**Kick-off: atomic layer deposition system for 200 mm wafers**

University and industrial research groups want to grow thin oxide films on single wafers without buying a production cluster. We will build them a thermal system (no plasma), 30 a year.

**Process**
- One SEMI M1 wafer, 200 mm across and 0.725 mm thick, loaded by hand with tweezers.
- Wafer temperature up to 400 °C.
- Three liquid or solid sources, kept at up to 120 °C. No surface from source to chamber outlet may be colder than the source.
- Doses as short as 20 ms.
- Base pressure of 1 Pa or lower. Film thickness within 2 % across the wafer.

**Safety**
- Some sources, such as trimethylaluminium, burn in air. Loss of power, compressed air or extraction must close all sources.
- Opening the source enclosure must stop dosing and heating.

**Handling**
- Wafer loading height 800 to 1000 mm.
- The chamber opens with one hand and 50 N at most, and stays open.
- Floor space within 1500 x 1050 mm, 250 kg at most. Two people must be able to move it through a 900 mm doorway; parts may come off for the move.

**Services on site**
- Single-phase 220 V, 20 A. This must also feed three accessories, 500 W together.
- Nitrogen at 2 bar in 1/4 inch tube; compressed air at 5 bar in 6 mm hose.
- Extraction through a 4 inch duct; vacuum exhaust to a KF25 flange.

# The design

## What the brief asks of the machine

Three demands shape the layout: a small hot chamber at hand height, vapour that never meets a cold wall, and sources that shut by themselves.

- Vacuum load on the lid: the outer seal runs round a 290 mm square, so 0.29² m² x 100 kPa = 8.4 kN.
- Heat at 400 °C: the stage and its hot plate have 0.078 m² of faces and edge. Even if these were black, towards walls at 150 °C they would lose 0.078 x 5.67e-8 x (673⁴ − 423⁴) = about 766 W. A 1000 W heater leaves room for gas conduction and heating up.
- Purging: the 240 x 240 x 40 mm cavity holds 2.3 litres. A 16 m³/h pump moves 4.4 l/s, so one volume takes about 0.5 s before line losses.

## Where chamber, sources and pump go

| Choice | Taken | Alternative | Why it loses |
|---|---|---|---|
| Stance | Chamber on the deck of a floor frame | Machine on a 750 mm bench | Outlet, trap and stop valve reach 589 mm below the rim, which would stand at 1339 mm |
| Gas flow | Across the wafer, from an injector on the chamber floor | Shower head in the lid | The heated delivery line would have to bend at every loading |
| Opening | Hinged lid | Lift-off lid | The plate weighs 9.7 kg, or 95 N, against 50 N allowed |
| Pump | On a shelf behind the bay | Under the vacuum line | The pump's inlet is at 417 mm, but the stop valve's rod comes down to 319 mm |

A low bay holds sources and vacuum line. A tower beside it holds the controls behind a steel partition. The frame is 1250 x 680 mm, its top 1380 mm above the floor, and is welded mainly from 40 x 40 x 2 mm tube. The shelf makes the machine 910 mm deep, too much for the doorway, so it is bolted on.

## A chamber that stays tight and opens by hand

Chamber and lid are 304. Over its recess the lid is 11 mm thick: 0.287 x 0.1 MPa x 240² / 11² = 14 MPa. Even tripled at a screw hole, that is far below the 150 MPa or so at which 304 yields at 150 °C. Two 3.53 mm O-rings lie in dovetail grooves 2.7 mm deep. Vacuum draws the lid on to the metal rim and squeezes them by 0.83 mm, or 24 %. The gap between them is pumped, so a small leak in the outer ring doesn't reach the process.

Two 150 N gas struts hold and damp the lid. When shut they push with a lever of 13.8 mm, so the handle needs (95 x 177 − 300 x 13.8) / 372 = 34 N, and a little more for the lid's fittings.

A lid at 150 °C burns the hand that touches it, so a 20 mm cover of glass mat in PTFE-coated cloth is screwed to its top. With 0.05 W/mK in the mat and 10 W/m²K to a room at 25 °C, the cloth stands at 25 + 125 x 0.1 / (0.1 + 0.4) = 50 °C. The cover weighs 0.4 kg and adds 4 x 177 / 372 = 1.9 N at the handle. The handle's steel bar is welded to the lid, so 5 mm of silicone tape is wound round it as a grip, its first turn bonded with silicone adhesive, which adds 0.2 N.

Two swing bolts at the front pull with about 1.15 kN each, 180 mm ahead of the centre. The hinge, 177 mm behind it, must hold 2 x 1.15 x 180 / 177 = 2.3 kN. Its pin is therefore precipitation-hardened steel, and its eye is slotted by 0.4 mm so that vacuum can still bring the rear of the lid down.

## Heating the wafer, not the seals

The heater is brazed into an 8 mm hot plate; a 5 mm stage with the wafer's pocket is screwed on top and lifts off for cleaning. The plate stands on ceramic posts over a heat shield, and the stage keeps 15 mm from the walls. Square heaters pressed into grooves under the rim warm the wall to 150 °C.

The injector has nine 2 mm jets at 20 mm pitch. Its plenum section of 6 x 12 = 72 mm² is 2.5 times the jets' total of 28 mm², which helps to share the gas evenly.

## Valves that shut without help

Each source has a diaphragm valve, opened by air and shut by a spring. The spring gives 18.6 N/mm x 10 mm = 186 N. Air at 0.5 MPa on 776 mm² gives 388 N, enough to open against spring and seals. The lift is 0.4 mm. Three valve bodies are welded in one line and clamped between two aluminium blocks, with cartridge heaters in the rear one.

The extraction switch, front button and stage limiter lie in series and feed the air pilots and both contactors. The door's switch has two contacts: one drops the heaters, the other the pulse valves.

## Keeping the vacuum line straight

The pump's bellows pulls on the stop valve with 683 mm² x 0.1 MPa = 68 N. Left to the chamber's outlet, 385 mm higher, that is 26 N·m on its weld. A bracket on a rear rail takes the pull instead, and its slots let the hot line grow.

## Making thirty a year

Thirty a year suits cutting from stock, without moulds or patterns. A cast chamber would also risk porosity under vacuum.

| Pieces | Material | Process, and what it asks |
|---|---|---|
| Frame tubes | S235 | Sawn, drilled, welded, powder-coated; vent holes |
| Panels, door, gas panel | DC01 | Laser-cut and folded; flat ears at the panels' corners for screws |
| Deck, heater blocks | 6061 | Milled, anodised |
| Chamber, lid | 304 | Milled from plate, sealing faces lapped; 12 mm cavity corners for the cutter |
| Hot plate, stage | 316L | Laser-cut discs, turned on both faces |
| Valve bodies, gas tubes | 316L | Milled or bent; 10 mm straight stubs for the orbital weld head |
| Valve bonnets, trap, ports | 304 | Turned |
| Hinge pin, clamp rings | 17-4PH | Turned |
| Stage posts; block spacers | Machinable ceramic; PEEK | Turned |

Bought: pump, flow controller, gauge, heaters, diaphragms, seals, struts, lid cover, grip tape, casters, safety switches and controls.

## Building it from the frame up

1. Weld and coat the frame; fit casters and the partition with its controls.
2. Weld the gas manifold, build up its valves, and lower the gas panel into the bay.
3. Weld the chamber, fit stage, heaters and insulation, screw it to the deck, and lower the deck.
4. Fit seals, lid with its cover, struts and clamps; wind the grip on the handle.
5. Clamp up the vacuum line from the top down, then add bottles and door.
6. Close the panels; add shelf and pump; test the wiring before the tower is closed.

## Verdict on each target

- **Wafer:** met; the pocket is 201 mm across, with a notch for tweezers.
- **400 °C:** met on heater power for the stage by the working above, but not shown for the wafer, which runs cooler than the stage in vacuum. The stage temperature it needs must be worked out and checked against heater and seals; evenness to be tested.
- **Sources at 120 °C, nothing colder:** to be tested. The lid has no heater and is the coldest wall, at an estimated 134 °C or more.
- **20 ms doses:** to be tested; 0.4 mm at 40 mm/s takes 10 ms.
- **1 Pa and 2 % film thickness:** to be tested. The jets span 160 mm, so the wafer's edges rely on the gas spreading.
- **Sources close on loss of power, air or extraction:** met, by springs and the series circuit.
- **Enclosure opened:** met at the door, where heaters and pulse valves drop out while the pump runs on; missed at the screwed panels and rear hatch, which have no switch. Those that open on the sources need switches in series with the door's two contacts; their places, and cables that let a panel come off, have to be worked out.
- **Loading height:** met, 897 mm.
- **Lid force, stays open:** by estimate under 40 N bare and under 40 + 1.9 + 0.2 = 42.1 N with cover and grip; force on warm seals, holding and damping to be tested.
- **Floor space:** met, 1314 x 947 mm with the caster pedals at their worst.
- **Doorway:** met in width, about 830 mm with pump, exhaust pipe and shelf off. Whether two people can roll the remaining 180 kg or so over a sill is to be tried.
- **250 kg:** 220 kg by estimate, to be weighed. The four casters, rated at 100 kg, carry 55 kg each on average; if a bump leaves the load on two of them, that is 95 kg each with the 30 kg pump off, too close for an estimated weight, and 110 kg with it on, a miss. Casters of a higher rating must replace them.
- **Supply:** met; heaters 10.4 A, pump 4 A, controls 0.6 A and accessories 2.3 A make 17.3 A.
- **Nitrogen, air, duct, exhaust:** met with the given connections; nitrogen needs two of them, for carrier and vent.

Risks that must go:

- The lid's cover keeps heat in. The seals' temperature under it must be tested with the stage at 400 °C, and so must the grip's.
- No switch senses the lid itself, so with the door shut only the chamber's pressure blocks dosing when the lid is up. A lid switch must cut the pulse valves' supply too; a place for it that stays cool beside the hot rim, and its cable's way through the deck, have to be worked out.
- There is no smoke or flame sensor. One that detects burning trimethylaluminium must sit in the bay and open the series circuit; which kind does so without false alarms has to be tried.
- The lid's edges and the chamber's rim stay bare and hot enough to burn. The cover bears a hot-surface sign and the manual asks for gloves, but neither keeps a hand off. A guard round both, clear of clamps, hinge and struts, has to be designed.

Trade-offs I accept: all three sources share one delivery tube, so each purge must clear it; and before pumping, the clamps squeeze the rear of the seals by only about 0.4 mm.

The model that follows doesn't yet have the added switches, the fire sensor, the guard or the stronger casters. All of them hold up its release.

design.py (build123d, millimetres) builds the pieces and their assembly, and ends with product, the parts list, where each made piece names the folder of its shop programs. Its other words: bodies: what moves as one, the first standing still; joins: how the copies of a body hold; joints: a tree, each at 0 in the pose drawn; stops: copies that meet at the end of a range; loops: pins that close a linkage; springs: their two ends; cables: drawn only; order: each copy with the way it comes from, and how far; show: about six seconds of the product at work; carries: the load of its use; yearly: how many are made in a year; spec: the ratings, loads, sizes and flows of such a product; drives: what moves each axis; tools: tool points with their payload; harnesses: wires and cables with their ends, holds and runs, cut to length. Part 1 of 8:

FILE: design.py
"""Thermal atomic layer deposition system for 200 mm wafers: x from the left face, y from the front face, z from the floor."""
import math

from build123d import *


RIGHT, LEFT, REAR, FRONT, UP, DOWN = (1, 0, 0), (-1, 0, 0), (0, 1, 0), (0, -1, 0), (0, 0, 1), (0, 0, -1)
SIDES = (-1, 1)
PITCH = {3: 0.5, 4: 0.7, 5: 0.8, 6: 1, 8: 1.25}
CLEAR = {3: 3.4, 4: 4.5, 5: 5.5, 6: 6.6, 8: 9, 12: 12.5}
CLINCH = {4: (5.4, 7.9, 2), 6: (8.7, 11, 4)}  # self-clinching nuts: hole, diameter, height
COUNTERBORE = {4: 8, 5: 10, 6: 11}
RELIEF_D = {4: 3, 6: 4.6, 8: 6.2}  # behind a male thread
NUTS = {5: (8, 4.7), 6: (10, 5.2), 8: (13, 6.8)}  # ISO 4032: across flats, height
LONG_THREAD, PLATE_THREAD, SHORT_THREAD, FLOOR_THREAD = 12, 10.5, 9, 6.5  # depths of blind threads
DRILL_POINT, FINE_PITCH, RUNNING_PLAY, WELD_PLAY, SUNK_HEAD = 118, 1, 0.05, 0.1, 2.24

# Frame
WIDTH, DEPTH, HEIGHT = 1250, 680, 1380
TUBE, TUBE_R = 40, 3
TUBE_WALL, TUBE_VENT = 2, 4
SHEET, PLATE, THICK = 1.5, 2, 3
BASE_Z, TOWER_X, DECK_Z, DECK_T, WAIST_Z = 90, 670, 875, 15, 878
SILL_Z, BAY_Z = BASE_Z + TUBE, DECK_Z - DECK_T
BAY_W, BAY_H = TOWER_X - TUBE, BAY_Z - TUBE - SILL_Z
TOWER_W, TOWER_H = WIDTH - TOWER_X - 2 * TUBE, HEIGHT - TUBE - SILL_Z
SIDE_W, UPPER_H, LOWER_H = DEPTH - 2 * TUBE, HEIGHT - TUBE - WAIST_Z, WAIST_Z - TUBE - SILL_Z
BAY_MID, TOWER_MID, MID_Y = TUBE + BAY_W / 2, (TOWER_X + WIDTH) / 2, DEPTH / 2
BAY_MID_Z, TOWER_MID_Z = SILL_Z + BAY_H / 2, SILL_Z + TOWER_H / 2
FLOOR_Z, ROOF_Z = SILL_Z - TUBE_R, HEIGHT - PLATE
TAB, TAB_T, TAB_HOLE = 30, 4, 15
DECK_SCREW_PITCH, DECK_KEY_HOLE = 480, 12
SHELF_DEPTH, SHELF_LIP, SHELF_T = 230, 30, 4
SHELF_BOLTS, SHELF_BOLT_Z, SILL_SLEEVE_D = (-210, -70, 70, 210), 112, 14

# Casters
CASTER_X, CASTER_Y, CASTER_TRAIL, WHEEL_D, WHEEL_W, AXLE_HEX, AXLE_HEAD = 60, 55, 32, 65, 25, 13, 5
PAD_L, PAD_W, PAD_T, CASTER_HOLES = 96, 70, 8, (72, 46)
CASTER_H = BASE_Z - PAD_T

# Panels
SEAM, PANEL_LIP, PANEL_EAR = 1, 14, 34
PANEL_HOLE = 5.5  # takes up the scatter of the welded tabs
SLOT_L, SLOT_W, SLOT_LEAN, SLOT_PITCH, SLOT_COUNT, SLOT_ROWS = 46, 4, 19, 21.5, 23, 292
FASCIA_Y, STRIP_W, FASCIA_EDGE = 20, 25, 7
LOWER_FASCIA, NAME_STRIP, SCREEN_FASCIA = (137, 878), (879, 969), (970, 1339)  # heights from and to
FASCIA_SCREW_X = (TOWER_W - STRIP_W) / 2
SCREEN_W, SCREEN_H, SCREEN_T, SCREEN_Z = 362, 248, 8, 1173
DISPLAY_W, DISPLAY_H, DISPLAY_Y, DISPLAY_SINK, DISPLAY_ROOM, TRIM_H, BEZEL_SEAM = 320, 180, -7, 2, 1.5, 17, (91.5, 94)
SCREEN_CASE, SCREEN_PORT_Z = (344, 230, 42), -25
SCREEN_PORTS = {"LAN": (-140, "RJ45"), "supply": (-80, "pluggable 5.08 2"), "USB": (90, "USB-A")}
SOCKETS = {"RJ45": (11.9, 6.8, 13), "pluggable 5.08 2": (10.6, 8.6, 8), "USB-A": (12.6, 5.2, 12), "D-sub 9": (17, 8.4, 6), "Mini-Fit 2x1": (8.4, 4.2, 9)}  # width, height, depth
BUTTON_L, USB_L, USB_FLANGE, OUTLET_RECESS, OUTLET_ROW, ISOLATOR_H, ISOLATOR_ENTRY = 34, 28.5, 7, 4, 4, 66, 30
BUTTON_Z, BUTTON_HOLE, USB_X, USB_HOLE, USB_SCREW = 1010, 19.5, 165, 24, (12, 10)
STUB_Z, AIR_STUB_Y, VENT_STUB_Y = 173, 118, 568
OUTLET_Y, OUTLET_ZS, OUTLET_W, OUTLET_BOX, OUTLET_T, OUTLET_HOLE, OUTLET_SCREWS = 552, (342, 446, 550), 86, 20, 27, 34, 60
RATING_Z, RATING_W, RATING_H, RATING_T = 630, 86, 58, 0.5
OUTLET_SLOTS = ((-14, 9, 0), (-21, -5, -30), (-7, -5, 30), (18, 7, 90), (18, -6, 90))  # place and lean
FAN_Z, FAN_W, FAN_SCREWS, FAN_SLOT, FAN_SLOT_PITCH, FAN_D = 1210, 120, 105, 5, 9, 114
ISOLATOR_Z, ISOLATOR_SCREWS, ISOLATOR_HOLE, MAINS_Z, GLAND_HOLE = 980, 36, 12, 230, 20.5
DUCT_X, DUCT_Z, DUCT_D, DUCT_L, DUCT_GRILLE = 540, 700, 101.6, 40, 92  # gas box extraction
DUCT_TAP_Z, DUCT_TAP_D, DUCT_SWITCH_SCREWS, DUCT_SWITCH_PLUG = DUCT_Z - 44, 5, [(-18, -40), (18, -40)], (0, -25, 45)
HATCH_X, HATCH_Z, HATCH_W, HATCH_H, HATCH_R, HATCH_LAP = 275, 655, 370, 250, 10, 20  # the window behind the vacuum line
FORELINE_HOLE, PUMP_GLAND_X, PUMP_GLAND_Z, SUPPLY_CORD, PUMP_CORD = 60, 555, 470, 11, 8

# Door
DOOR_GAP, DOOR_T = 2, 20
DOOR_W, DOOR_H = BAY_W - 2 * DOOR_GAP, BAY_H - 2 * DOOR_GAP
BUTT_X, BUTT_PITCH, BUTT_W, BUTT_H, BUTT_T, BUTT_HOLES = TUBE + DOOR_GAP / 2, 490, 62, 65, 6, 36
RIVET_NUT_D, RIVET_NUT_L = 7, 11
DOUBLER_W, DOUBLER_H, DOUBLER_T, DOUBLER_EDGE = 100, 180, 5, 12
LATCH_X, LATCH_Z, LATCH_W, LATCH_H, LATCH_T, LATCH_PIVOT = 613, 528, 34, 150, 5, 52
LEVER_W, LEVER_T, LEVER_YS, KEY_COVER_YS = 21, 4, (-79, 5), (-54, -28)
LATCH_CUT, LATCH_SCREWS, LATCH_THREAD, LATCH_SPINDLE, LATCH_SQUARE = (24, 126), 138, 4.4, 12, 8
CAM_PLAY, CAM_LEAD = 0.6, 1.5
CAM_DEPTH = DOOR_T + THICK + CAM_PLAY
KEEPER_W, KEEPER_H, KEEPER_Z, INTERLOCK_X, INTERLOCK_Z = 34, 150, 535, 652, 520
INTERLOCK_W, INTERLOCK_YS, INTERLOCK_SCREWS, INTERLOCK_SLOT, KEEPER_WINDOW = 30, (-60, 12), [(-9, -45), (9, -45)], (18, 5, 1), (22, 9)
TONGUE_W, TONGUE_L, TONGUE_FOOT, TONGUE_SCREWS, TONGUE_PAD = 12, 36, 40, [(0, -13), (0, 13)], (20, 44, 3)

# Chamber: heights from its rim
CHAMBER, CHAMBER_R, RIM_Z, RIM_H = 310, 3, 908, 31
CAVITY, CAVITY_R = 240, 12
CAVITY_H, BOSS, BOSS_R, BODY_H, DECK_GAP = 40, 256, 16, 52, 3
SEALS, SEAL_R, SEAL_CORD, GROOVE_W, GROOVE_H = (256, 290), 14, 3.53, 6.1, 2.7
DOVETAIL, DOVETAIL_MOUTH, DOVETAIL_ENTRY = 30, 3.2, 6.5
GUARD_X, GUARD_STUB_L, STUB_SINK, GUARD_HOSE_D, GUARD_CUFF, GUARD_BEND = -136.5, 90, 1, 10, 15, 35
DECK_NOTCHES = (297, 56, 12)  # for the guard stub and the wall heaters' leads
FOOT_PITCH, FOOT_D, FOOT_H = (284, 200), 14, RIM_Z - RIM_H - DECK_Z
INLET_Y, OUTLET_PORT_Y, INLET_STUB_L, PORT_SOCKET = -113, 106, 16, 8
WALL_HEATER_X, WALL_HEATER_R, WALL_HEATER_W, WALL_HEATER_END, WALL_LEAD_Y, WALL_SENSOR_X = 131.5, 19.5, 6.6, 12, 18, 88
WALL_GROOVE = WALL_HEATER_W - 0.04  # the heaters are pressed in
LAGGING_T, LAGGING_SCREWS, LAGGING_HOLE, WALL_LEAD_L, SENSOR_L, SENSOR_THREAD = 10, 170, 14, 50, 26, 5
CUTOUT_AT, BLOCK_CUTOUT_X, CUTOUT_HEX, CUTOUT_H, CUTOUT_STUD, CUTOUT_HOLE = (55, 55), 64, 16, 20, 5, 22

# Stage
WAFER_D, WAFER_T, POCKET_D, POCKET_H = 200, 0.725, 201, 0.7  # SEMI M1 wafer of 200 mm
STAGE_D, STAGE_T, HOTPLATE_T, SHIELD_T, POST_D, POST_H = 210, 5, 8, 1, 12, 8
POST_CIRCLE, STAGE_SCREW_CIRCLE, STAGE_SINK, POST_SCREW_SEAT = 104, 182, 9.6, 4.5
TWEEZER_W, TWEEZER_L, TWEEZER_H, TWEEZER_R = 25, 15, 4, 6
POST_HOLE, POST_COUNTERBORE = 5.5, 9  # room for the hot plate to grow by 0.35 at each post
COIL_W, COIL_GROOVE, COIL_STEM, SHEATH_L = 4, 4.1, 6, 88
COIL_RINGS, COIL_BEND, COIL_TURNS = (14, 44, 60, 83, 99), 10, (320, 350, 350, 350, 350)  # radii; the degrees that each ring takes with its way to the next
COIL_X, PROBE_X, PROBE_D = 4, -20, 3
SHEATH_HEAD_D, SHEATH_HEAD_L, SHEATH_HEAD_GRIP = 16, 22, 10
SHEATHS, SHEATH_PLAY, BRAZE_PLAY = {COIL_STEM: COIL_X, PROBE_D: PROBE_X}, 0.2, 0.1
INJECTOR_L, INJECTOR_W, INJECTOR_H, INJECTOR_SCREWS = 200, 11, 25, 184
PLENUM_L, PLENUM_W, PLENUM_H, JET_D, JET_PITCH, JET_COUNT = 168, 6, 12, 2, 20, 9
SHIELD_Z = POST_H - CAVITY_H
HOTPLATE_Z = SHIELD_Z + SHIELD_T + POST_H
STAGE_Z = HOTPLATE_Z + HOTPLATE_T

# Feedthroughs: 24 degree cones of ISO 8434-1, 6LL and 4LL; heights from the cone's mouth
FEEDS = {COIL_STEM: (10, 7.5, 12), PROBE_D: (8, 5, 10)}  # by sheath: thread, mouth of the cone, hexagon
FEED_L, FEED_THREAD, FEED_RELIEF, FEED_GUIDE, FEED_ROOM, FEED_CONE = 27, 7, 2, 10, 1, 24
FERRULE_NOSE, FERRULE_BACK, FEED_NUT_ON, FEED_NUT_L = 2.5, 3, 6, 11.5
FEED_TAPER, FEED_TOP = 2 * math.tan(math.radians(FEED_CONE / 2)), FEED_L + BODY_H - CAVITY_H

# Lid: heights from its sealing face
LID_T, LID_POSE, LID_OPEN = 15, 60, 90
LID_RECESS, LID_RECESS_R, LID_RECESS_H, LID_HOLES, LID_THREAD = 230, 12, 4, 206, 5
LID_GROOVE, LID_GROOVE_R, LID_GROOVE_W, LID_GROOVE_H = 268, 9, 4, 3
CLAMP_X, FORK_W, FORK_L, FORK_T, FORK_SLOT, FORK_ROOT = 133, 36, 38, 13, 12, 10
HANDLE_W, HANDLE_OUT, HANDLE_D, HANDLE_R = 132, 40, 8, 14
GRIP_L, GRIP_D = 100, 18
COVER_W, COVER_T, COVER_R, COVER_SCREWS, COVER_SEAT, COVER_EYE = 300, 20, 6, 170, 10, 10
HANDLE_WAY = [(-HANDLE_W / 2, 0, 0), (-HANDLE_W / 2, -HANDLE_OUT, 0), (HANDLE_W / 2, -HANDLE_OUT, 0), (HANDLE_W / 2, 0, 0)]
CLEVIS_W, CLEVIS_L, CLEVIS_H, CLEVIS_R, CLEVIS_SLOT = 28, 34, 14, 5, (9.4, 24, 3.5)
CLEVIS_STOP_YS, CLEVIS_STOP_ZS = (4.5, 16), (8, 9.5)
PIN_D, CLIP_ROOT, CLIP_D = 8, 6, 12  # the eye of DIN 444 M8; groove and outside of DIN 6799
CLIP_GAP, CLIP_SEAT, CLIP_GROOVE, PIN_END = 0.1, 0.15, 0.8, 3
SWING_OUT, SWING_Z, SWING_EYE, SWING_EYE_W, SWING_L, SWING_BACK, SWING_DOWN = 25, -8, 18, 9, 50, -3, 91.7
NUT_D, NUT_H, KNOB_D, KNOB_H, KNOB_SLACK = 25, 23, 46, 15, 5
NUT_THREAD, NUT_SPIGOT, NUT_SPIGOT_H, KNURL_RISE, KNOB_SOCKET = 16, 16, 10, 0.08, 10.5
HINGE_OUT, HINGE_Z, HINGE_W, LEAF_W = 22, -10, 54, 30
HINGE_L, HINGE_H, HINGE_WALL, KNUCKLE, HINGE_FLOAT, HINGE_SCREWS, THRUST_T = 40, 28, 10, 9, 0.4, 16, 1
HINGE_SCREW_Z, BASE_SCREW_SEAT, LEAF_SCREW_SEAT, LEAF_ROOT, WAVE_GAP = -2, 5, 15, 5.5, 0.6
DOWEL_D, DOWEL_L, DOWEL_HOLE, BASE_DOWEL_Z = 5, 12, 7, -12
HINGE_SLOT = (LEAF_W + 2 * (THRUST_T + WAVE_GAP), HINGE_L, 3.5)
HINGE_SLOT_Y = HINGE_WALL - HINGE_OUT + HINGE_L / 2
STRUT_OUT, STRUT_POST_L, STRUT_POST_D, STRUT_FOOT_Y, STRUT_FOOT_Z = 27, 15, 12, 141, -17
STRUT_STUD, STRUT_RELIEF, STRUT_FLATS, STRUT_FLATS_H, STRUT_THREAD = 10, 2, 10, 6, 8.5
STRUT_BALL, STRUT_ROD_D, STRUT_ROD_L, STRUT_END = 10, 8, 84, 7
STRUT_SHUT, STRUT_STROKE = 121, 60  # between the balls; the lid uses 126.4 to 175.4
STRUT_HOLES = (17, -15)  # two places along the lid's edge; the struts are in the first
STRUT_D, STRUT_TUBE = 20, (17, 103)

# Gas fittings
GAS_TUBE, GAS_BORE, GAS_BEND, TIGHT_BEND, GAS_HOLE = 6.35, 4.55, 20, 14, 6.4  # 1/4 inch tube, 0.9 wall
WELD_STUB = 10  # the straight that an orbital head clamps beside a butt weld
SEAL_THREAD, SEAL_PITCH, SEAL_BORE, BEAD_D, BEAD_H, GASKET_T = 14.29, 1.411, 4.6, 7.85, 0.4, 0.7  # face seal 1/4, 9/16-18 UNF
GASKET_D, GASKET_BORE = 11.9, 5.6
VENT_ORIFICE = 0.6  # vents the chamber in about 15 s, so that the wafer stays in its pocket
NOSE_D, NOSE_L, MALE_THREAD_END, MALE_HEX, MALE_HEX_AT, MALE_L = 12.2, 4.8, 12.7, 16, (15.7, 22), 32
HEAD_D, HEAD_L, COLLAR_D, NECK_D, NECK_L, SLEEVE_L = 11.4, 3, 12.65, 8.9, 15, 28
FEMALE_HEX, FEMALE_L, FEMALE_DEPTH, FEMALE_BORE = 19.05, 20.6, 12.7, 9.1
BEAD_R, BEAD_POLISH, UNION_SEAT, UNION_NUT = 1.2, 0.05, 12, 16
MFC_X, MFC_Z, MFC_L, MFC_AXIS, MFC_SCREWS, FILTER_L = 75, 350, 124, 12.7, (18, 69), 50
SHUTOFF_L, SHUTOFF_LEAD, VENT_LINE_X, VENT_SEAL_Y, VENT_SCREWS, VENT_SCREW_Y, VENT_SLOT = 70, (-30, -14, 0), 20, 342, 20, -8, 9
LOOP_XS, LOOP_Y, LOOP_RISE = (360, 470), 137, 8  # the delivery line's expansion loop

# Diaphragm valves: along the actuator from the bottle's bore
VALVE_MID_X, VALVE_PITCH, CARRIER_Z, CARRIER_UP = 220, 80, 750, 6.5
VALVE_XS = (-VALVE_PITCH, 0, VALVE_PITCH)
VALVE_W, VALVE_BACK, VALVE_FACE, VALVE_LIFT = 30, -9, 20, 0.4
PORT_X = VALVE_W / 2 + WELD_STUB
WELL_D, WELL_Z, LEDGE_Z, ORIFICE, LINK_D, LINK_Y, VALVE_PORT_L = 19, 5.5, 7, 4, 3, 7, 26.5
SEAT_D, SEAT_NOSE, SEAT_BORE, SEAT_Z, SEAT_PROUD, COLLAR_WALL, COLLAR_TOP = 9, 8, 5, 4, 0.15, 0.6, 6.7
SEAT_TOP = LEDGE_Z + SEAT_PROUD
DIAPHRAGM_D, DIAPHRAGM_T = 22.5, 0.3
RING_D, RING_BORE, RING_Z, RING_T, RING_BEAD, RING_RELIEF, RING_KEYWAY = 22.8, 10.1, LEDGE_Z + DIAPHRAGM_T, 4, (19.4, 20.2), 0.7, (2.2, 1.1)
KEY_D, KEY_L, KEY_Y, KEY_Z = 2, 4, 10.5, 9.8
STEM_D, STEM_HEAD, STEM_SEAL_Z, STEM_RELIEF, STEM_TOP, STEM_SLOT = 6, 10, 38, 1.5, 70, (0.8, 1.2)
STEM_Z, STEM_HEAD_H, STEM_HEAD_R, LIFT_SCREW_L = SEAT_TOP + DIAPHRAGM_T, 3, 0.5, 25
BONNET_THREAD, BONNET_THREAD_Z, BONNET_NECK, BONNET_HOLLOW_Z, THROAT_D, THROAT_Z, WEEP_D, WEEP_Z = 24, 12, 15, 12.5, 7, 31, 2, 29
BARREL_D, BARREL_FLATS, BARREL_Z, BARREL_FLOOR, BARREL_TOP, BARREL_THREAD, AIR_PORT_Z, AIR_WAY_D, AIR_WAY_Y = 38, 36, 40, 51, 76, 5, 45.5, 2.5, 11.5
PISTON_D, PISTON_Z, PISTON_H, PISTON_PINS, PISTON_PIN_D = 32, 52, 8, 10, 2.5
CAP_THREAD, CAP_H, CAP_RELIEF, CAP_SKIRT, CAP_FLATS, CAP_FLATS_H, CAP_TOP, CAP_VENT, CAP_VENT_X = 34, 8, 2, 27, 32, 6, 88, 2, 6
STEM_GROOVE, PISTON_GROOVE = (3.6, 2), (28.8, 2.65)  # root and width
SPRING_D, SPRING_WIRE, SPRING_COILS, SPRING_Z, SPRING_L, SPRING_FREE, SPRING_POCKET = 20, 2.5, 4, 58, 22, 32, 21
BLOCK_L, BLOCK_YS, BLOCK_BACK, BLOCK_FRONT, BLOCK_GAP = 230, (-22, 30), 20, 26, 0.2
VALVE_NEST, TUBE_CHANNEL, NECK_CHANNEL, NECK_HOLE = (VALVE_W + 8, VALVE_W + 0.2, 4), 6.6, 9, 25
BLOCK_SCREWS = [(x, y) for x in (-55, 55) for y in (-12, 20)]
BLOCK_MOUNTS = [(x, -8) for x in (-105, 105)]
BLOCK_SLOT = 7  # in gas panel and reflectors: the block's screws slide as it grows with its heat
CARTRIDGE_X, CARTRIDGE_D, CARTRIDGE_L, CARTRIDGE_OUT, BLOCK_SENSOR_X = 40, 8, 50, 5, 24
SET_SCREWS, SET_SCREW_HOLE = [(side * CARTRIDGE_X, CARRIER_UP) for side in SIDES], 8
REFLECTOR_GAP, REFLECTOR_T = 6, 1
COCK_L, BOTTLE_D, BOTTLE_L, BOTTLE_WALL, BOTTLE_CAP, BOTTLE_NECK, JACKET_T = 48, 42, 120, 2, 6, 10, 10
BOTTLE_BORE = BOTTLE_D - 2 * BOTTLE_WALL
COCK_W, COCK_H, COCK_NECK, COCK_REACH, COCK_Z = 22, 26, 10, 35, BOTTLE_L + BOTTLE_CAP / 2 + BOTTLE_NECK + COCK_L / 2
JACKET_D, JACKET_NECK, JACKET_TOP, JACKET_SLIT = BOTTLE_D + 2 * JACKET_T, 44, 237, 1
JACKET_STRAPS, JACKET_STRAP_W, JACKET_SNAP_TURN = (15, 60, 105, 205), 16, -25
CRADLE_Z, WEBBING_T, WEBBING_SLOT = 46, 1.5, (22, 4)
JACKET_LEAD_X, JACKET_LEAD_Z, TAPE_LEADS, TAPE_LEAD_X, TAPE_GRIP = 5, -18, {"heater": 26, "probe": 41}, 21, 0.2

# Gas panel
GAS_Y = MID_Y + INLET_Y
GAS_PANEL_Y = GAS_Y + BLOCK_BACK + 2 * REFLECTOR_GAP + REFLECTOR_T
CARRIER_STUB_Y = GAS_PANEL_Y - MFC_AXIS
GAS_PANEL_X, GAS_PANEL_W, GAS_PANEL_H, GAS_EAR_W, GAS_FOOT, GAS_FOOT_HOLE = 48, 352, 670, 150, 35, 22
GAS_FOOT_XS, GAS_EAR_XS = (140, 360), (80, 170)
REGULATOR_AT, AIR_SWITCH_AT, PILOTS_AT = (165, 320), (370, 190), (330, 330)
REGULATOR_SCREWS, AIR_SWITCH_SCREWS, PILOT_SCREWS, PILOT_XS = 28, 20, 110, range(40, -41, -20)
REGULATOR_PORT, AIR_SWITCH_PORT, PILOT_INLET, PILOT_OUTLET, AIR_PORT_L, AIR_UNION_L = (20, 0, 24), (0, 15, 17), (60, -10, 11), (22, 11), 8, 21
MFC_PLUG, AIR_SWITCH_PLUG, PILOT_PLUG = (0, -118, 0), (24, 0, 17), (55, -69, 39)
PILOT_HOSE, SUPPLY_HOSE, FITTING_L, HOSE_PITCH, HOSE_LIFT, HOSE_X, HOSE_ZS, HOSE_XS, HOSE_Y = 4, 6, 17, 8, 7, 374, (490, 640), (BAY_MID, 275, 195), 170
HOSE_BORES = {PILOT_HOSE: 2.5, SUPPLY_HOSE: 4}
LEAD_Z, HOSE_GROMMET_X = 425, VALVE_MID_X + VALVE_PITCH / 2
GAS_GROMMETS = [(x, LEAD_Z) for x in (*[VALVE_MID_X + x for x in VALVE_XS], HOSE_GROMMET_X)]

# Vacuum line, ISO 2861 small flanges
KF = {16: (30, 17.2, 20, 16), 25: (40, 26.2, 28, 24), 50: (75, 52.2, 57, 50)}  # flange, recess, tube, bore
KF_RIM, KF_RECESS, KF_TAPER, KF_GAP, STUB_L = 3, 2.5, 15, 3.9, 30
KF_SEAL, KF_LUG, KF_LUG_H = {16: 18, 25: 28, 50: 55}, 12.5, 9
TRAP_CAP_L, TRAP_L, TRAP_LEDGE, CROSS_L, CROSS_ARM, CROSS_D, CROSS_BARREL, ANGLE_L = 30, 130, 98, 100, 45, 40, 32, 50
CROSS_ARMS = (RIGHT, REAR)  # gauge, relief valve
STOP_W, STOP_BOTTOM, STOP_BORE, STOP_SEAT, STOP_STROKE, STOP_SCREWS, STOP_BONNET_T, STOP_ROD_HOLE = 52, -34, 38, 16, 15, 40, 10, 17
POPPET_D, POPPET_T, POPPET_STEM, POPPET_STEM_Z, POPPET_SEAL, BONNET_SEAL = 36, 6, 12, -26, 23.4, 41
POPPET_GROOVE, BONNET_GROOVE = 27.5, 43.5  # at their middles
POPPET_VENT, POPPET_VENT_Z, STANDOFF_L = 1.5, 14.2, 25
POPPET_STUD, POPPET_RELIEF, STOP_PILOT, STOP_ROD_THREAD, CYLINDER_PORT = 11, 2.5, 2, 13, (0, -STOP_W / 2, -10)
STOP_CORD, STOP_GROOVE_W, STOP_GROOVE_H, STOP_BELLOWS, CYLINDER_L = 2.5, 3.2, 1.9, (30, 20), 55
TRAP_CAP_NECK, TRAP_NECK, TRAP_THROAT = (10, 17), (106, 115), 45
POPPET_PINS, POPPET_PIN_D, STOP_ROD_L, TAIL_ROD_D, TAIL_ROD_L, TAIL_FLATS = 16, 3, 54 + STANDOFF_L, 12, 32, 10
GUIDE_PITCH, GUIDE_Z, GUIDE_D, GUIDE_L, GUIDE_THREAD, GUIDE_PLAY, GUIDE_SLOT, GUIDE_TRAVEL = 38, -8, 6, 5, 7, 1, 6.4, (-8, 2)
VALVE_RAIL_W, VALVE_RAIL_Y, VALVE_RAIL_Z, BRACKET_W, BRACKET_H, BRACKET_FOOT, BRACKET_SCREWS = 20, 642, 400, 60, 76, 50, (18, 40)
TRAP_JACKET_TOP, TRAP_JACKET_PLUG_Z, CLAMP_ROOM = 830, 720, (15, 30, 18)  # room: over the flange, across the lugs, high
HOSE, HOSE_L, HOSE_COLLAR_L, HOSE_LIP, GAUGE_L, PUMP_CORD_Z = (35, 24), 90, 10, 1, 102, -34
PUMP_Y, PUMP_H, PUMP_OUTLET, PUMP_FEET, PUMP_FEET_X, MOUNT_H = DEPTH + SHELF_DEPTH / 2, 272, -80, (300, 160), 20, 15
EXHAUST_X, EXHAUST_Z = 6, 240
EXHAUST_LEG_X, EXHAUST_TOP, EXHAUST_R = 130, 550, 48
PIPE_CLIP_Z, PIPE_CLIP_STUD, PIPE_CLIP_SCREWS, PIPE_CLIP_LUG = 440, (28, 125), 50, 4.5
LINE_Y, PUMP_TOP = MID_Y + OUTLET_PORT_Y, SILL_Z + MOUNT_H + PUMP_H
STOP_Z = PUMP_TOP + KF_GAP + ANGLE_L
CROSS_Z = STOP_Z + ANGLE_L + KF_GAP + CROSS_L / 2
TRAP_Z = CROSS_Z + CROSS_L / 2 + KF_GAP + TRAP_L
PORT_Z = TRAP_Z + TRAP_CAP_L + 2 * KF_GAP
PORT_L = RIM_Z - BODY_H + PORT_SOCKET - PORT_Z
STEM_BELLOWS_L = STOP_SEAT - POPPET_T - STOP_BOTTOM - STOP_PILOT
FORELINE_L = PUMP_Y - LINE_Y - 2 * (ANGLE_L + KF_GAP + STUB_L + HOSE_COLLAR_L) - HOSE_L

# Mounting plate: places from its middle, toward the rear and upward
RAIL_L, SHORT_RAIL_L, SHORT_RAIL_X, ROW_PITCH, RAIL_END, RAIL_STARTS, RAIL_GAP, RELAY_GAP = 440, 320, 65, 180, 10, (5, 25, 5), 3, 12.5
RAILS = [(0, ROW_PITCH, RAIL_L), (0, 0, RAIL_L), (SHORT_RAIL_X, -ROW_PITCH, SHORT_RAIL_L)]
TRUNK_W, TRUNK_H, TRUNK_WALL, TRUNK_SLOTS, TRUNK_L, RISER_L, RISER_X, TRUNK_END = 40, 60, 1.5, 20, 456, 580, 250, 40
TRUNK_ROWS = [ROW_PITCH * k / 2 for k in (3, 1, -1, -3)]
BOARD_L, BOARD_W, BOARD_T, BOARD_R, BOARD_HOLE, BOARD_HOLES, BOARD_AT, BOARD_LIFT = 110, 70, 1.6, 3, 3.2, (100, 60), (-160, -ROW_PITCH), 10
BOARD_PLUGS = {"J1": (-34, 1), "J2": (0, 1), "J3": (-10, -1), "J4": (30, -1)}  # place along the upper or lower edge
GROMMET_Y, GROMMET_HOLE, STANDOFF_HOLE = 318, 28, 4.2
GROMMETS = [(i * RISER_X, j * GROMMET_Y) for i in SIDES for j in SIDES]
SHOULDER, SHOULDER_W, ENTRY_Z, TIER, LOW_LANE, HIGH_LANE = 56, 15, 32, 12, 15, 46
ZONES, BRIDGE_PIN, BRIDGE_YS, ENTRY_D, ENTRY_L = 8, (2.5, 10), (-5, 5), 6, 10
BRIDGES = [("Mains terminal", BRIDGE_YS[0]), *[("Sensor terminal", y) for y in BRIDGE_YS]]  # the heaters' neutral, 0 V and 24 V
EIGHT = "1 2 3 4 5 6 7 8"
RAIL_UNITS = {  # width, height, depth, pitch of the poles (0: in tiers), terminal blocks above and below
    "Power supply": (55, 90, 100, 7.5, {"out": "+ -"}, {"in": "L N PE"}),
    "PLC": (110, 90, 81, 5, {"valves": EIGHT, "heaters": EIGHT}, {"supply": "+ -", "bus": "A B", "inputs": EIGHT}),
    "Thermocouple module": (70, 90, 81, 3.81, {"probes": " ".join(k + pole for k in EIGHT.split() for pole in "+-")}, {"supply": "+ -", "bus": "A B"}),
    "Analogue module": (45, 90, 81, 5, {"supply": "+ -", "bus": "A B"}, {"flow": "set read ground", "pressure": "read ground"}),
    "Solid-state relay": (22.5, 90, 110, 10, {"power": "line load"}, {"input": "+ -"}),
    "Temperature limiter": (45, 90, 100, 7.5, {"probe": "+ -"}, {"supply": "+ -", "contact": "11 14"}),
    "Circuit breaker": (36, 85, 75, 18, {"in": "L N"}, {"out": "L N"}),
    "Contactor": (36, 85, 70, 9, {"coil": "+ -", "out": "L N"}, {"in": "L N"}),
    "Fuse holder": (17.5, 80, 70, 17.5, {"in": "L"}, {"out": "L"}),
    "Motor breaker": (17.5, 85, 70, 17.5, {"in": "L"}, {"out": "L"}),
    "Mains terminal": (6.2, 90, 50, 0, {"field": "PE N L"}, {"panel": "PE N L"}),
    "Sensor terminal": (6.2, 90, 50, 0, {"panel": "- + S"}, {"field": "- + S"}),
    "Distribution terminal": (8.2, 90, 50, 0, {"upper": "1 2 3"}, {"lower": "1 2 3"}),
    "Earth terminal": (8.2, 60, 58, 8.2, {"field": "PE"}, {"panel": "PE"})}
FUSE_W, FUSE_H = RAIL_UNITS["Fuse holder"][:2]
BUSBAR_FEED = ((ZONES - 1.5) * FUSE_W, 12, 0)
PLC_PORT = (-45, -RAIL_UNITS["PLC"][1] / 2, HIGH_LANE)
RAIL_LOADS = (  # what stands on each rail, from the front
    (ZONES + 2) * ["Fuse holder"] + ["Motor breaker"] + (ZONES + 2) * ["Mains terminal"] + 2 * ["Distribution terminal"] + 2 * ["Contactor"] + ["Circuit breaker"] + 2 * ["Earth terminal"],
    ["Thermocouple module", "Temperature limiter"] + ZONES * ["Solid-state relay"],
    ["Analogue module", "PLC"] + ZONES * ["Sensor terminal"] + 3 * ["Distribution terminal"] + ["Power supply"])

# Earthing and looms
TOOTHED_WASHERS = {4: (8, 0.5), 5: (10, 0.6)}  # DIN 6798 A, pressed flat: diameter, thickness
STUD_L, STUD_FLANGE, LUG_T, STUD_DEPTH, STUD_IN, STUD_DROPS, STRAP_L = 20, 1.5, 0.8, 28, 40, (60, 240), 200
FRAME_EARTH_Z, DECK_EARTH, EARTH_SPACER_L = 700, (165, 94), 12
TIE_H, LOOM_LIFT, CABLE_LIFT = 4, 10, 8
HEATER_LOOM_ZS, PROBE_LOOM_ZS, SILL_LOOM_Y, FASCIA_LOOM_Z, SUPPLY_LOOM_Z, FAN_LEAD_Z = (465, 780), (380, 755), 65, 995, 1090, 1170


def at(point, z=UP, x=None):
    """The place whose own z and x point these ways."""
    return Location(Plane(origin=point, z_dir=z, x_dir=x or (REAR if abs(tuple(z)[0]) > 0.5 else RIGHT)))


def spot(place, x=0, y=0, z=0):
    return [round(v, 3) for v in (place * Pos(x, y, z)).position]


def way_of(place, axis=UP):
    return [round(b - a, 3) for a, b in zip(spot(place), spot(place, *axis))]


def handed(side, point):
    return (side * point[0], *point[1:])


def corners(across, along):
    return [(i * across / 2, j * along / 2) for i in SIDES for j in SIDES]


def block(xs, ys, zs, mode=Mode.ADD):
    with Locations((sum(xs) / 2, sum(ys) / 2, sum(zs) / 2)):
        Box(*(abs(b - a) for a, b in (xs, ys, zs)), mode=mode)


def rod(d, start, way, length, mode=Mode.ADD):
    with Locations(at(start, way)):
        Cylinder(d / 2, length, align=(Align.CENTER, Align.CENTER, Align.MIN), mode=mode)


def drill(d, start, way, depth):
    rod(d, start, way, depth, Mode.SUBTRACT)


def pierce(d, places, reach=100):
    """Holes right through, along z."""
    with Locations(*places):
        Cylinder(d / 2, 2 * reach, mode=Mode.SUBTRACT)


def blind(d, start, way, depth):
    """A drilled hole that ends in the drill's point."""
    with BuildSketch(Plane(at(start, way) * Rot(X=90))) as section:
        Polygon((0, 0), (d / 2, 0), (d / 2, depth), (0, depth + d / 2 / math.tan(math.radians(DRILL_POINT / 2))), align=None)
    revolve(section.sketch, Axis(start, way), mode=Mode.SUBTRACT)


def tap(d, start, way, depth):
    """A blind metric thread, with its core hole two pitches deeper."""
    drill(d, start, way, depth)
    blind(round(d - PITCH[d], 1), start, way, depth + 2 * PITCH[d])


def slab(w, h, r, zs, centre=(0, 0), mode=Mode.ADD):
    with BuildSketch(Plane.XY.offset(zs[0])) as outline:
        with Locations(centre):
            RectangleRounded(w, h, r)
    extrude(outline.sketch, zs[1] - zs[0], mode=mode)


def obround(length, width, zs, centre=(0, 0), angle=0, mode=Mode.ADD):
    with BuildSketch(Plane.XY.offset(zs[0])) as outline:
        with Locations(centre):
            SlotOverall(length, width, rotation=angle)
    extrude(outline.sketch, zs[1] - zs[0], mode=mode)


def hexagon(flats, zs, mode=Mode.ADD):
    with BuildSketch(Plane.XY.offset(zs[0])) as outline:
        RegularPolygon(flats / 2, 6, major_radius=False)
    extrude(outline.sketch, zs[1] - zs[0], mode=mode)


def flats(across, zs):
    """Two spanner flats, facing -y and +y."""
    for side in SIDES:
        block((-across, across), (side * across / 2, side * across), zs, Mode.SUBTRACT)


def turned(profile, mode=Mode.ADD):
    """A profile of (diameter, z), revolved about z; a third number chamfers that corner."""
    with BuildSketch(Plane.XZ) as section:
        Polygon(*[(d / 2, z) for d, z, *_ in profile], align=None)
        for d, z, edge in (corner for corner in profile if len(corner) == 3):
            chamfer(section.vertices().sort_by_distance((d / 2, z, 0))[0], edge)
    revolve(section.sketch, Axis.Z, mode=mode)


def ring(outer, inner, zs, mode=Mode.ADD):
    turned([(inner, zs[0]), (outer, zs[0]), (outer, zs[1]), (inner, zs[1])], mode)


def square_groove(size, r, width, zs, taper=0):
    with BuildSketch(Plane.XY.offset(zs[0])) as outline:
        RectangleRounded(size + width, size + width, r + width / 2)
        RectangleRounded(size - width, size - width, r - width / 2, mode=Mode.SUBTRACT)
    extrude(outline.sketch, zs[1] - zs[0], taper=taper, mode=Mode.SUBTRACT)


def bent(points, radius, d, bore=0):
    """Rod or tube, bent at each of the points."""
    with BuildLine() as path:
        FilletPolyline(*points, radius=radius)
    with BuildSketch(Plane(origin=points[0], z_dir=Vector(points[1]) - Vector(points[0]))) as section:
        Circle(d / 2)
        if bore:
            Circle(bore / 2, mode=Mode.SUBTRACT)
    sweep(section.sketch, path.wire())


def box_tube(length, width=TUBE):
    """Frame tube along z about its middle, vented for welding on its +x face."""
    with BuildSketch() as section:
        RectangleRounded(TUBE, width, TUBE_R)
        RectangleRounded(TUBE - 2 * TUBE_WALL, width - 2 * TUBE_WALL, TUBE_R - TUBE_WALL, mode=Mode.SUBTRACT)
    extrude(section.sketch, length / 2, both=True)
    drill(TUBE_VENT, (0, 0, 0), RIGHT, TUBE)


def mitres(length):
    """Both ends at 45 degrees; the -y face stays longest."""
    for side in SIDES:
        split(bisect_by=Plane(origin=(0, -TUBE / 2, side * length / 2), z_dir=(0, 1, side)), keep=Keep.BOTTOM)


def flange(edge, out, length, lip, t):
    """A lip folded toward -z, inner radius t, on a sheet that lies under z = 0; edge is the middle of its outer corner."""
    with BuildSketch(Plane(origin=edge, x_dir=out, z_dir=Vector(out).cross(Vector(UP)))) as section:
        Polygon((-2.5 * t, 0), (-2.5 * t, -t), (-t, -t), (-t, -lip), (0, -lip), (0, 0), align=None)
        fillet(section.vertices().sort_by_distance((0, 0, 0))[0], 2 * t)
        fillet(section.vertices().sort_by_distance((-t, -t, 0))[0], t)
    extrude(section.sketch, length / 2, both=True)


def tray(w, h, t, lip, ear=0, side_lips=True):
    """A sheet with its face on z = 0 and its edges folded back; flat ears stay at the corners for screws."""
    relief = 2.5 * t
    with BuildSketch() as face:
        Rectangle(w - 2 * relief * side_lips, h - 2 * relief)
        if ear:
            with Locations(*corners(w - ear + t, h - ear + t)):
                Rectangle(ear - t, ear - t)
    extrude(face.sketch, -t)
    for side in SIDES:
        flange((0, side * h / 2, 0), (0, side, 0), w - 2 * (ear or relief), lip, t)
        if side_lips:
            flange((side * w / 2, 0, 0), (side, 0, 0), h - 2 * (ear or relief), lip, t)


def socket(kind, place):
    """The mouth that takes a plug; the place's z points out of it."""
    with Locations(place):
        Box(*SOCKETS[kind], align=(Align.CENTER, Align.CENTER, Align.MAX), mode=Mode.SUBTRACT)


def wire_entries(place, count, pitch):
    for k in range(count):
        drill(pitch / 2, spot(place, (k - (count - 1) / 2) * pitch), way_of(place, DOWN), 8)


def panel_holes(opening):
    _, w, h, _ = opening
    return corners(w - 2 * TAB_HOLE, h - 2 * TAB_HOLE)


def panel(opening):
    _, w, h, t = opening
    tray(w - 2 * SEAM, h - 2 * SEAM, t, PANEL_LIP, PANEL_EAR)
    pierce(PANEL_HOLE, panel_holes(opening))


def grille(d, x, y):
    """Slots that fill a circle and keep fingers out."""
    rows = int((d / 2 - FAN_SLOT_PITCH) // FAN_SLOT_PITCH)
    with BuildSketch() as slots:
        for row in range(-rows, rows + 1):
            with Locations((x, y + row * FAN_SLOT_PITCH)):
                SlotOverall(round(math.sqrt(d ** 2 - (2 * row * FAN_SLOT_PITCH) ** 2)), FAN_SLOT)
    extrude(slots.sketch, -SHEET, mode=Mode.SUBTRACT)


def fascia_rows(span):
    return [span[0] + FASCIA_EDGE, span[1] - FASCIA_EDGE] + [sum(span) / 2] * (span == LOWER_FASCIA)


def fascia(span):
    tray(TOWER_W - 2 * SEAM, span[1] - span[0], SHEET, PANEL_LIP, STRIP_W + 2 * SEAM, side_lips=False)
    pierce(PANEL_HOLE, [(side * FASCIA_SCREW_X, z - sum(span) / 2) for z in fascia_rows(span) for side in SIDES])


def kf_end(size, face=0, way=1):
    """The profile of a small flange, from its bore over the face to its tube."""
    outer, recess, tube, bore = KF[size]
    back = KF_RIM + (outer - tube) / 2 * math.tan(math.radians(KF_TAPER))
    return [(d, face + way * z) for d, z in ((bore, KF_RECESS), (recess, KF_RECESS), (recess, 0), (outer, 0), (outer, KF_RIM), (tube, back))][::way]


def kf_stub(size, length):
    turned(kf_end(size) + [(KF[size][2], length), (KF[size][3], length)])


def bead():
    """The round sealing bead of a face seal; its polished crest lies on z = 0."""
    with Locations((0, 0, BEAD_R - BEAD_POLISH)):
        Torus(BEAD_D / 2, BEAD_R)
    split(bisect_by=Plane.XY)


# Openings of the frame: place (z outward, y upward), width, height, sheet
LEFT_SIDE = (at((0, MID_Y, BAY_MID_Z), LEFT, FRONT), SIDE_W, BAY_H, SHEET)
TOWER_LEFT = (at((TOWER_X, MID_Y, WAIST_Z + UPPER_H / 2), LEFT, FRONT), SIDE_W, UPPER_H, SHEET)
TOWER_RIGHT = (at((WIDTH, MID_Y, WAIST_Z + UPPER_H / 2), RIGHT, REAR), SIDE_W, UPPER_H, SHEET)
RIGHT_SIDE = (at((WIDTH, MID_Y, SILL_Z + LOWER_H / 2), RIGHT, REAR), SIDE_W, LOWER_H, SHEET)
BAY_REAR = (at((BAY_MID, DEPTH, BAY_MID_Z), REAR, LEFT), BAY_W, BAY_H, SHEET)
PARTITION = (at((TOWER_X + TUBE, MID_Y, SILL_Z + LOWER_H / 2), RIGHT, REAR), SIDE_W, LOWER_H, PLATE)
TOWER_REAR = (at((TOWER_MID, DEPTH, TOWER_MID_Z), REAR, LEFT), TOWER_W, TOWER_H, SHEET)
DOORWAY = (at((BAY_MID, 0, BAY_MID_Z), FRONT), BAY_W, BAY_H, SHEET)
OPENINGS = (LEFT_SIDE, TOWER_LEFT, TOWER_RIGHT, RIGHT_SIDE, BAY_REAR, PARTITION, TOWER_REAR)


# Frame

def make_front_sill():
    with BuildPart() as part:
        box_tube(WIDTH)
        mitres(WIDTH)
    return part.part


def make_rear_sill():
    with BuildPart() as part:
        box_tube(WIDTH)
        mitres(WIDTH)
        for x in SHELF_BOLTS:
            drill(SILL_SLEEVE_D, (BASE_Z + TUBE / 2 - SHELF_BOLT_Z, -TUBE / 2, WIDTH / 2 - BAY_MID - x), REAR, TUBE)
    return part.part


def make_sill_sleeve():
    """Keeps the shelf's bolt from crushing the sill."""
    return sleeve(SILL_SLEEVE_D, CLEAR[8], TUBE)


def make_end_sill():
    with BuildPart() as part:
        box_tube(DEPTH)
        mitres(DEPTH)
    return part.part


def make_cross_rail():
    with BuildPart() as part:
        box_tube(SIDE_W)
    return part.part


def make_deck_rail():
    """The deck's screws go up through the wide holes and bear inside the tube."""
    with BuildPart() as part:
        box_tube(BAY_W)
        for side in SIDES:
            drill(DECK_KEY_HOLE, (0, 0, side * DECK_SCREW_PITCH / 2), RIGHT, TUBE)
            drill(CLEAR[6], (0, 0, side * DECK_SCREW_PITCH / 2), LEFT, TUBE)
    return part.part


def make_top_rail():
    with BuildPart() as part:
        box_tube(TOWER_W)
    return part.part


def make_valve_rail():
    """Spans the back of the bay and carries the stop valve's bracket."""
    with BuildPart() as part:
        box_tube(BAY_W, VALVE_RAIL_W)
        for along in BRACKET_SCREWS:
            drill(RIVET_NUT_D, (0, 0, STOP_W / 2 + GUIDE_PLAY + along), FRONT, TUBE)
    return part.part


def make_hinge_post():
    with BuildPart() as part:
        box_tube(BAY_Z - SILL_Z)
        for hinge, hole in corners(BUTT_PITCH, BUTT_HOLES):
            drill(RIVET_NUT_D, (0, TUBE / 2 - BUTT_X + BUTT_HOLES / 2, hinge + hole - TUBE / 2), LEFT, TUBE)
    return part.part


def make_bay_post():
    with BuildPart() as part:
        box_tube(BAY_Z - SILL_Z)
    return part.part


def make_tower_post():
    with BuildPart() as part:
        box_tube(ROOF_Z - SILL_Z)
    return part.part


def make_post_cap():
    with BuildPart() as part:
        slab(TUBE, TUBE, TUBE_R, (0, PLATE))
    return part.part


def make_caster_pad():
    with BuildPart() as part:
        slab(PAD_L, PAD_W, PAD_T, (0, PAD_T))
        pierce(6, corners(*CASTER_HOLES))
    return part.part


def make_panel_tab():
    with BuildPart() as part:
        slab(TAB, TAB, TUBE_R, (-TAB_T, 0))
        pierce(4, [(0, 0)])
    return part.part


def make_fascia_strip():
    with BuildPart() as part:
        block((-STRIP_W / 2, STRIP_W / 2), (-TOWER_H / 2, TOWER_H / 2), (-TAB_T, 0))
        pierce(4, [(0, z - TOWER_MID_Z) for span in (LOWER_FASCIA, NAME_STRIP, SCREEN_FASCIA) for z in fascia_rows(span)])
    return part.part


def make_door_keeper():
    """Stops the door, takes the latch's cam behind it and carries the interlock."""
    with BuildPart() as part:
        slab(KEEPER_W, KEEPER_H, THICK, (-THICK, 0))
        with Locations((INTERLOCK_X - TOWER_X + KEEPER_W / 2, INTERLOCK_Z - KEEPER_Z)):
            pierce(CLEAR[4], INTERLOCK_SCREWS)
            Box(*KEEPER_WINDOW, 2 * THICK, mode=Mode.SUBTRACT)
    return part.part


def make_bay_floor():
    with BuildPart() as part:
        slab(BAY_W, SIDE_W, PLATE, (-PLATE, 0))
        pierce(CLINCH[6][0], [(x - BAY_MID, GAS_PANEL_Y + GAS_FOOT_HOLE - MID_Y) for x in GAS_FOOT_XS])
    return part.part


def make_tower_sheet():
    """The tower's floor and its roof."""
    with BuildPart() as part:
        slab(TOWER_W, SIDE_W, PLATE, (-PLATE, 0))
    return part.part


def make_pump_shelf():
    with BuildPart() as part:
        tray(BAY_W, SHELF_DEPTH, SHELF_T, SHELF_LIP)
        for x in SHELF_BOLTS:
            drill(CLEAR[8], (x, -SHELF_DEPTH / 2, SHELF_BOLT_Z - SILL_Z), REAR, SHELF_T)
        pierce(CLEAR[8], [(PUMP_FEET_X + x, y) for x, y in corners(*PUMP_FEET)])
    return part.part


def make_deck():
    with BuildPart() as part:
        slab(TOWER_X, DEPTH, TUBE_R, (0, DECK_T), (TOWER_X / 2 - BAY_MID, 0))
        slab(BOSS + 2 * DECK_GAP, BOSS + 2 * DECK_GAP, BOSS_R + DECK_GAP, (0, DECK_T), mode=Mode.SUBTRACT)
        slab(*DECK_NOTCHES, (0, DECK_T), mode=Mode.SUBTRACT)
        pierce(CLEAR[6], corners(*FOOT_PITCH))
        for x, y in corners(DECK_SCREW_PITCH, DEPTH - TUBE):
            tap(6, (x, y, 0), UP, PLATE_THREAD)
        for x in GAS_EAR_XS:
            tap(6, (x - BAY_MID, GAS_PANEL_Y + GAS_FOOT_HOLE - MID_Y, 0), UP, PLATE_THREAD)
        tap(4, (*DECK_EARTH, 0), UP, SHORT_THREAD)
    return part.part


# Panels and door

def make_left_panel():
    with BuildPart() as part:
        panel(LEFT_SIDE)
        pierce(CLEAR[12], [(MID_Y - y, STUB_Z - BAY_MID_Z) for y in (AIR_STUB_Y, CARRIER_STUB_Y, VENT_STUB_Y)])
        pierce(GROMMET_HOLE, [(MID_Y - OUTLET_Y, z - BAY_MID_Z) for z in OUTLET_ZS])
        pierce(CLEAR[4], [(MID_Y - OUTLET_Y + side * OUTLET_SCREWS / 2, z - BAY_MID_Z) for z in OUTLET_ZS for side in SIDES])
    return part.part

def make_vent_panel():
    with BuildPart() as part:
        panel(TOWER_LEFT)
        with BuildSketch():
            with GridLocations(SLOT_PITCH, SLOT_ROWS, SLOT_COUNT, 2):
                SlotOverall(SLOT_L, SLOT_W, rotation=90 - SLOT_LEAN)
        extrude(amount=-SHEET, mode=Mode.SUBTRACT)
    return part.part


def make_right_panel():
    with BuildPart() as part:
        panel(RIGHT_SIDE)
    return part.part


def make_bay_rear_panel():
    with BuildPart() as part:
        panel(BAY_REAR)
        pierce(FORELINE_HOLE, [(0, STOP_Z - BAY_MID_Z)])
        grille(DUCT_GRILLE, BAY_MID - DUCT_X, DUCT_Z - BAY_MID_Z)
        pierce(CLEAR[DUCT_TAP_D], [(BAY_MID - DUCT_X, DUCT_TAP_Z - BAY_MID_Z)])
        pierce(CLEAR[4], [(BAY_MID - DUCT_X + x, DUCT_TAP_Z - BAY_MID_Z + y) for x, y in DUCT_SWITCH_SCREWS])
        slab(HATCH_W, HATCH_H, HATCH_R, (-SHEET, 0), (BAY_MID - HATCH_X, HATCH_Z - BAY_MID_Z), Mode.SUBTRACT)
        pierce(CLINCH[4][0], [(BAY_MID - HATCH_X + x, HATCH_Z - BAY_MID_Z + y) for x, y in HATCH_SCREWS])
        pierce(CLINCH[6][0], [(BAY_MID - EXHAUST_LEG_X, PIPE_CLIP_Z - BAY_MID_Z)])
        pierce(GLAND_HOLE, [(BAY_MID - PUMP_GLAND_X, PUMP_GLAND_Z - BAY_MID_Z)])
    return part.part


def make_service_hatch():
    """Comes off over the pump, with every line in place, and opens on trap, gauge, stop valve and the gas panel's back."""
    with BuildPart() as part:
        slab(HATCH_W + 2 * HATCH_LAP, HATCH_H + 2 * HATCH_LAP, HATCH_R, (0, PLATE))
        pierce(CLEAR[4], HATCH_SCREWS)
    return part.part


def make_duct_spigot():
    with BuildPart() as part:
        ring(DUCT_D, DUCT_D - 2 * SHEET, (0, DUCT_L))
    return part.part


def make_tower_rear_panel():
    with BuildPart() as part:
        panel(TOWER_REAR)
        grille(FAN_D, 0, FAN_Z - TOWER_MID_Z)
        pierce(CLEAR[4], [(x, FAN_Z - TOWER_MID_Z + y) for x, y in corners(FAN_SCREWS, FAN_SCREWS)])
        pierce(ISOLATOR_HOLE, [(0, ISOLATOR_Z - TOWER_MID_Z)])
        pierce(CLEAR[4], [(x, ISOLATOR_Z - TOWER_MID_Z + y) for x, y in corners(ISOLATOR_SCREWS, ISOLATOR_SCREWS)])
        pierce(GLAND_HOLE, [(0, MAINS_Z - TOWER_MID_Z)])
    return part.part


def make_lower_fascia():
    with BuildPart() as part:
        fascia(LOWER_FASCIA)
    return part.part


def make_name_strip():
    with BuildPart() as part:
        fascia(NAME_STRIP)
    return part.part


def make_screen_fascia():
    middle = sum(SCREEN_FASCIA) / 2
    with BuildPart() as part:
        fascia(SCREEN_FASCIA)
        slab(SCREEN_CASE[0] + SEAM, SCREEN_CASE[1] + SEAM, 1, (-SHEET, 0), (0, SCREEN_Z - middle), Mode.SUBTRACT)
        pierce(BUTTON_HOLE, [(0, BUTTON_Z - middle)])
        pierce(USB_HOLE, [(USB_X, BUTTON_Z - middle)])
        pierce(CLEAR[3], [(USB_X + side * USB_SCREW[0], BUTTON_Z - middle + side * USB_SCREW[1]) for side in SIDES])
    return part.part


def make_door():
    with BuildPart() as part:
        tray(DOOR_W, DOOR_H, SHEET, DOOR_T)
        pierce(CLEAR[5], [(BUTT_X + BUTT_HOLES / 2 - BAY_MID, hinge + hole) for hinge, hole in corners(BUTT_PITCH, BUTT_HOLES)])
        slab(*LATCH_CUT, 1, (-SHEET, 0), (LATCH_X - BAY_MID, LATCH_Z - BAY_MID_Z), Mode.SUBTRACT)
        pierce(CLEAR[3], [(LATCH_X - BAY_MID, LATCH_Z - BAY_MID_Z + side * LATCH_SCREWS / 2) for side in SIDES])
    return part.part


def make_door_doubler():
    """Lies behind a hinge, is tapped for its screws and spreads its load over the door's skin."""
    with BuildPart() as part:
        slab(DOUBLER_W, DOUBLER_H, 2 * DOUBLER_T, (-DOUBLER_T, 0), (DOUBLER_W / 2 - DOUBLER_EDGE, 0))
        pierce(5, [(0, side * BUTT_HOLES / 2) for side in SIDES])
    return part.part


def make_tongue_pad():
    """Lies inside the door and is tapped for the interlock's tongue."""
    with BuildPart() as part:
        slab(*TONGUE_PAD, (0, DOUBLER_T))
        pierce(4, TONGUE_SCREWS)
    return part.part


# Chamber and lid

def wall_track(width):
    """A wall heater's way round the front half of the boss."""
    with BuildSketch(mode=Mode.PRIVATE) as track:
        for side, mode in ((1, Mode.ADD), (-1, Mode.SUBTRACT)):
            across = 2 * WALL_HEATER_X + side * width
            RectangleRounded(across, across, WALL_HEATER_R + side * width / 2, mode=mode)
        split(bisect_by=Plane.XZ.offset(WALL_HEATER_END))
        with Locations(*[(side * WALL_HEATER_X, -WALL_HEATER_END) for side in SIDES]):
            Circle(width / 2)
    return track.sketch
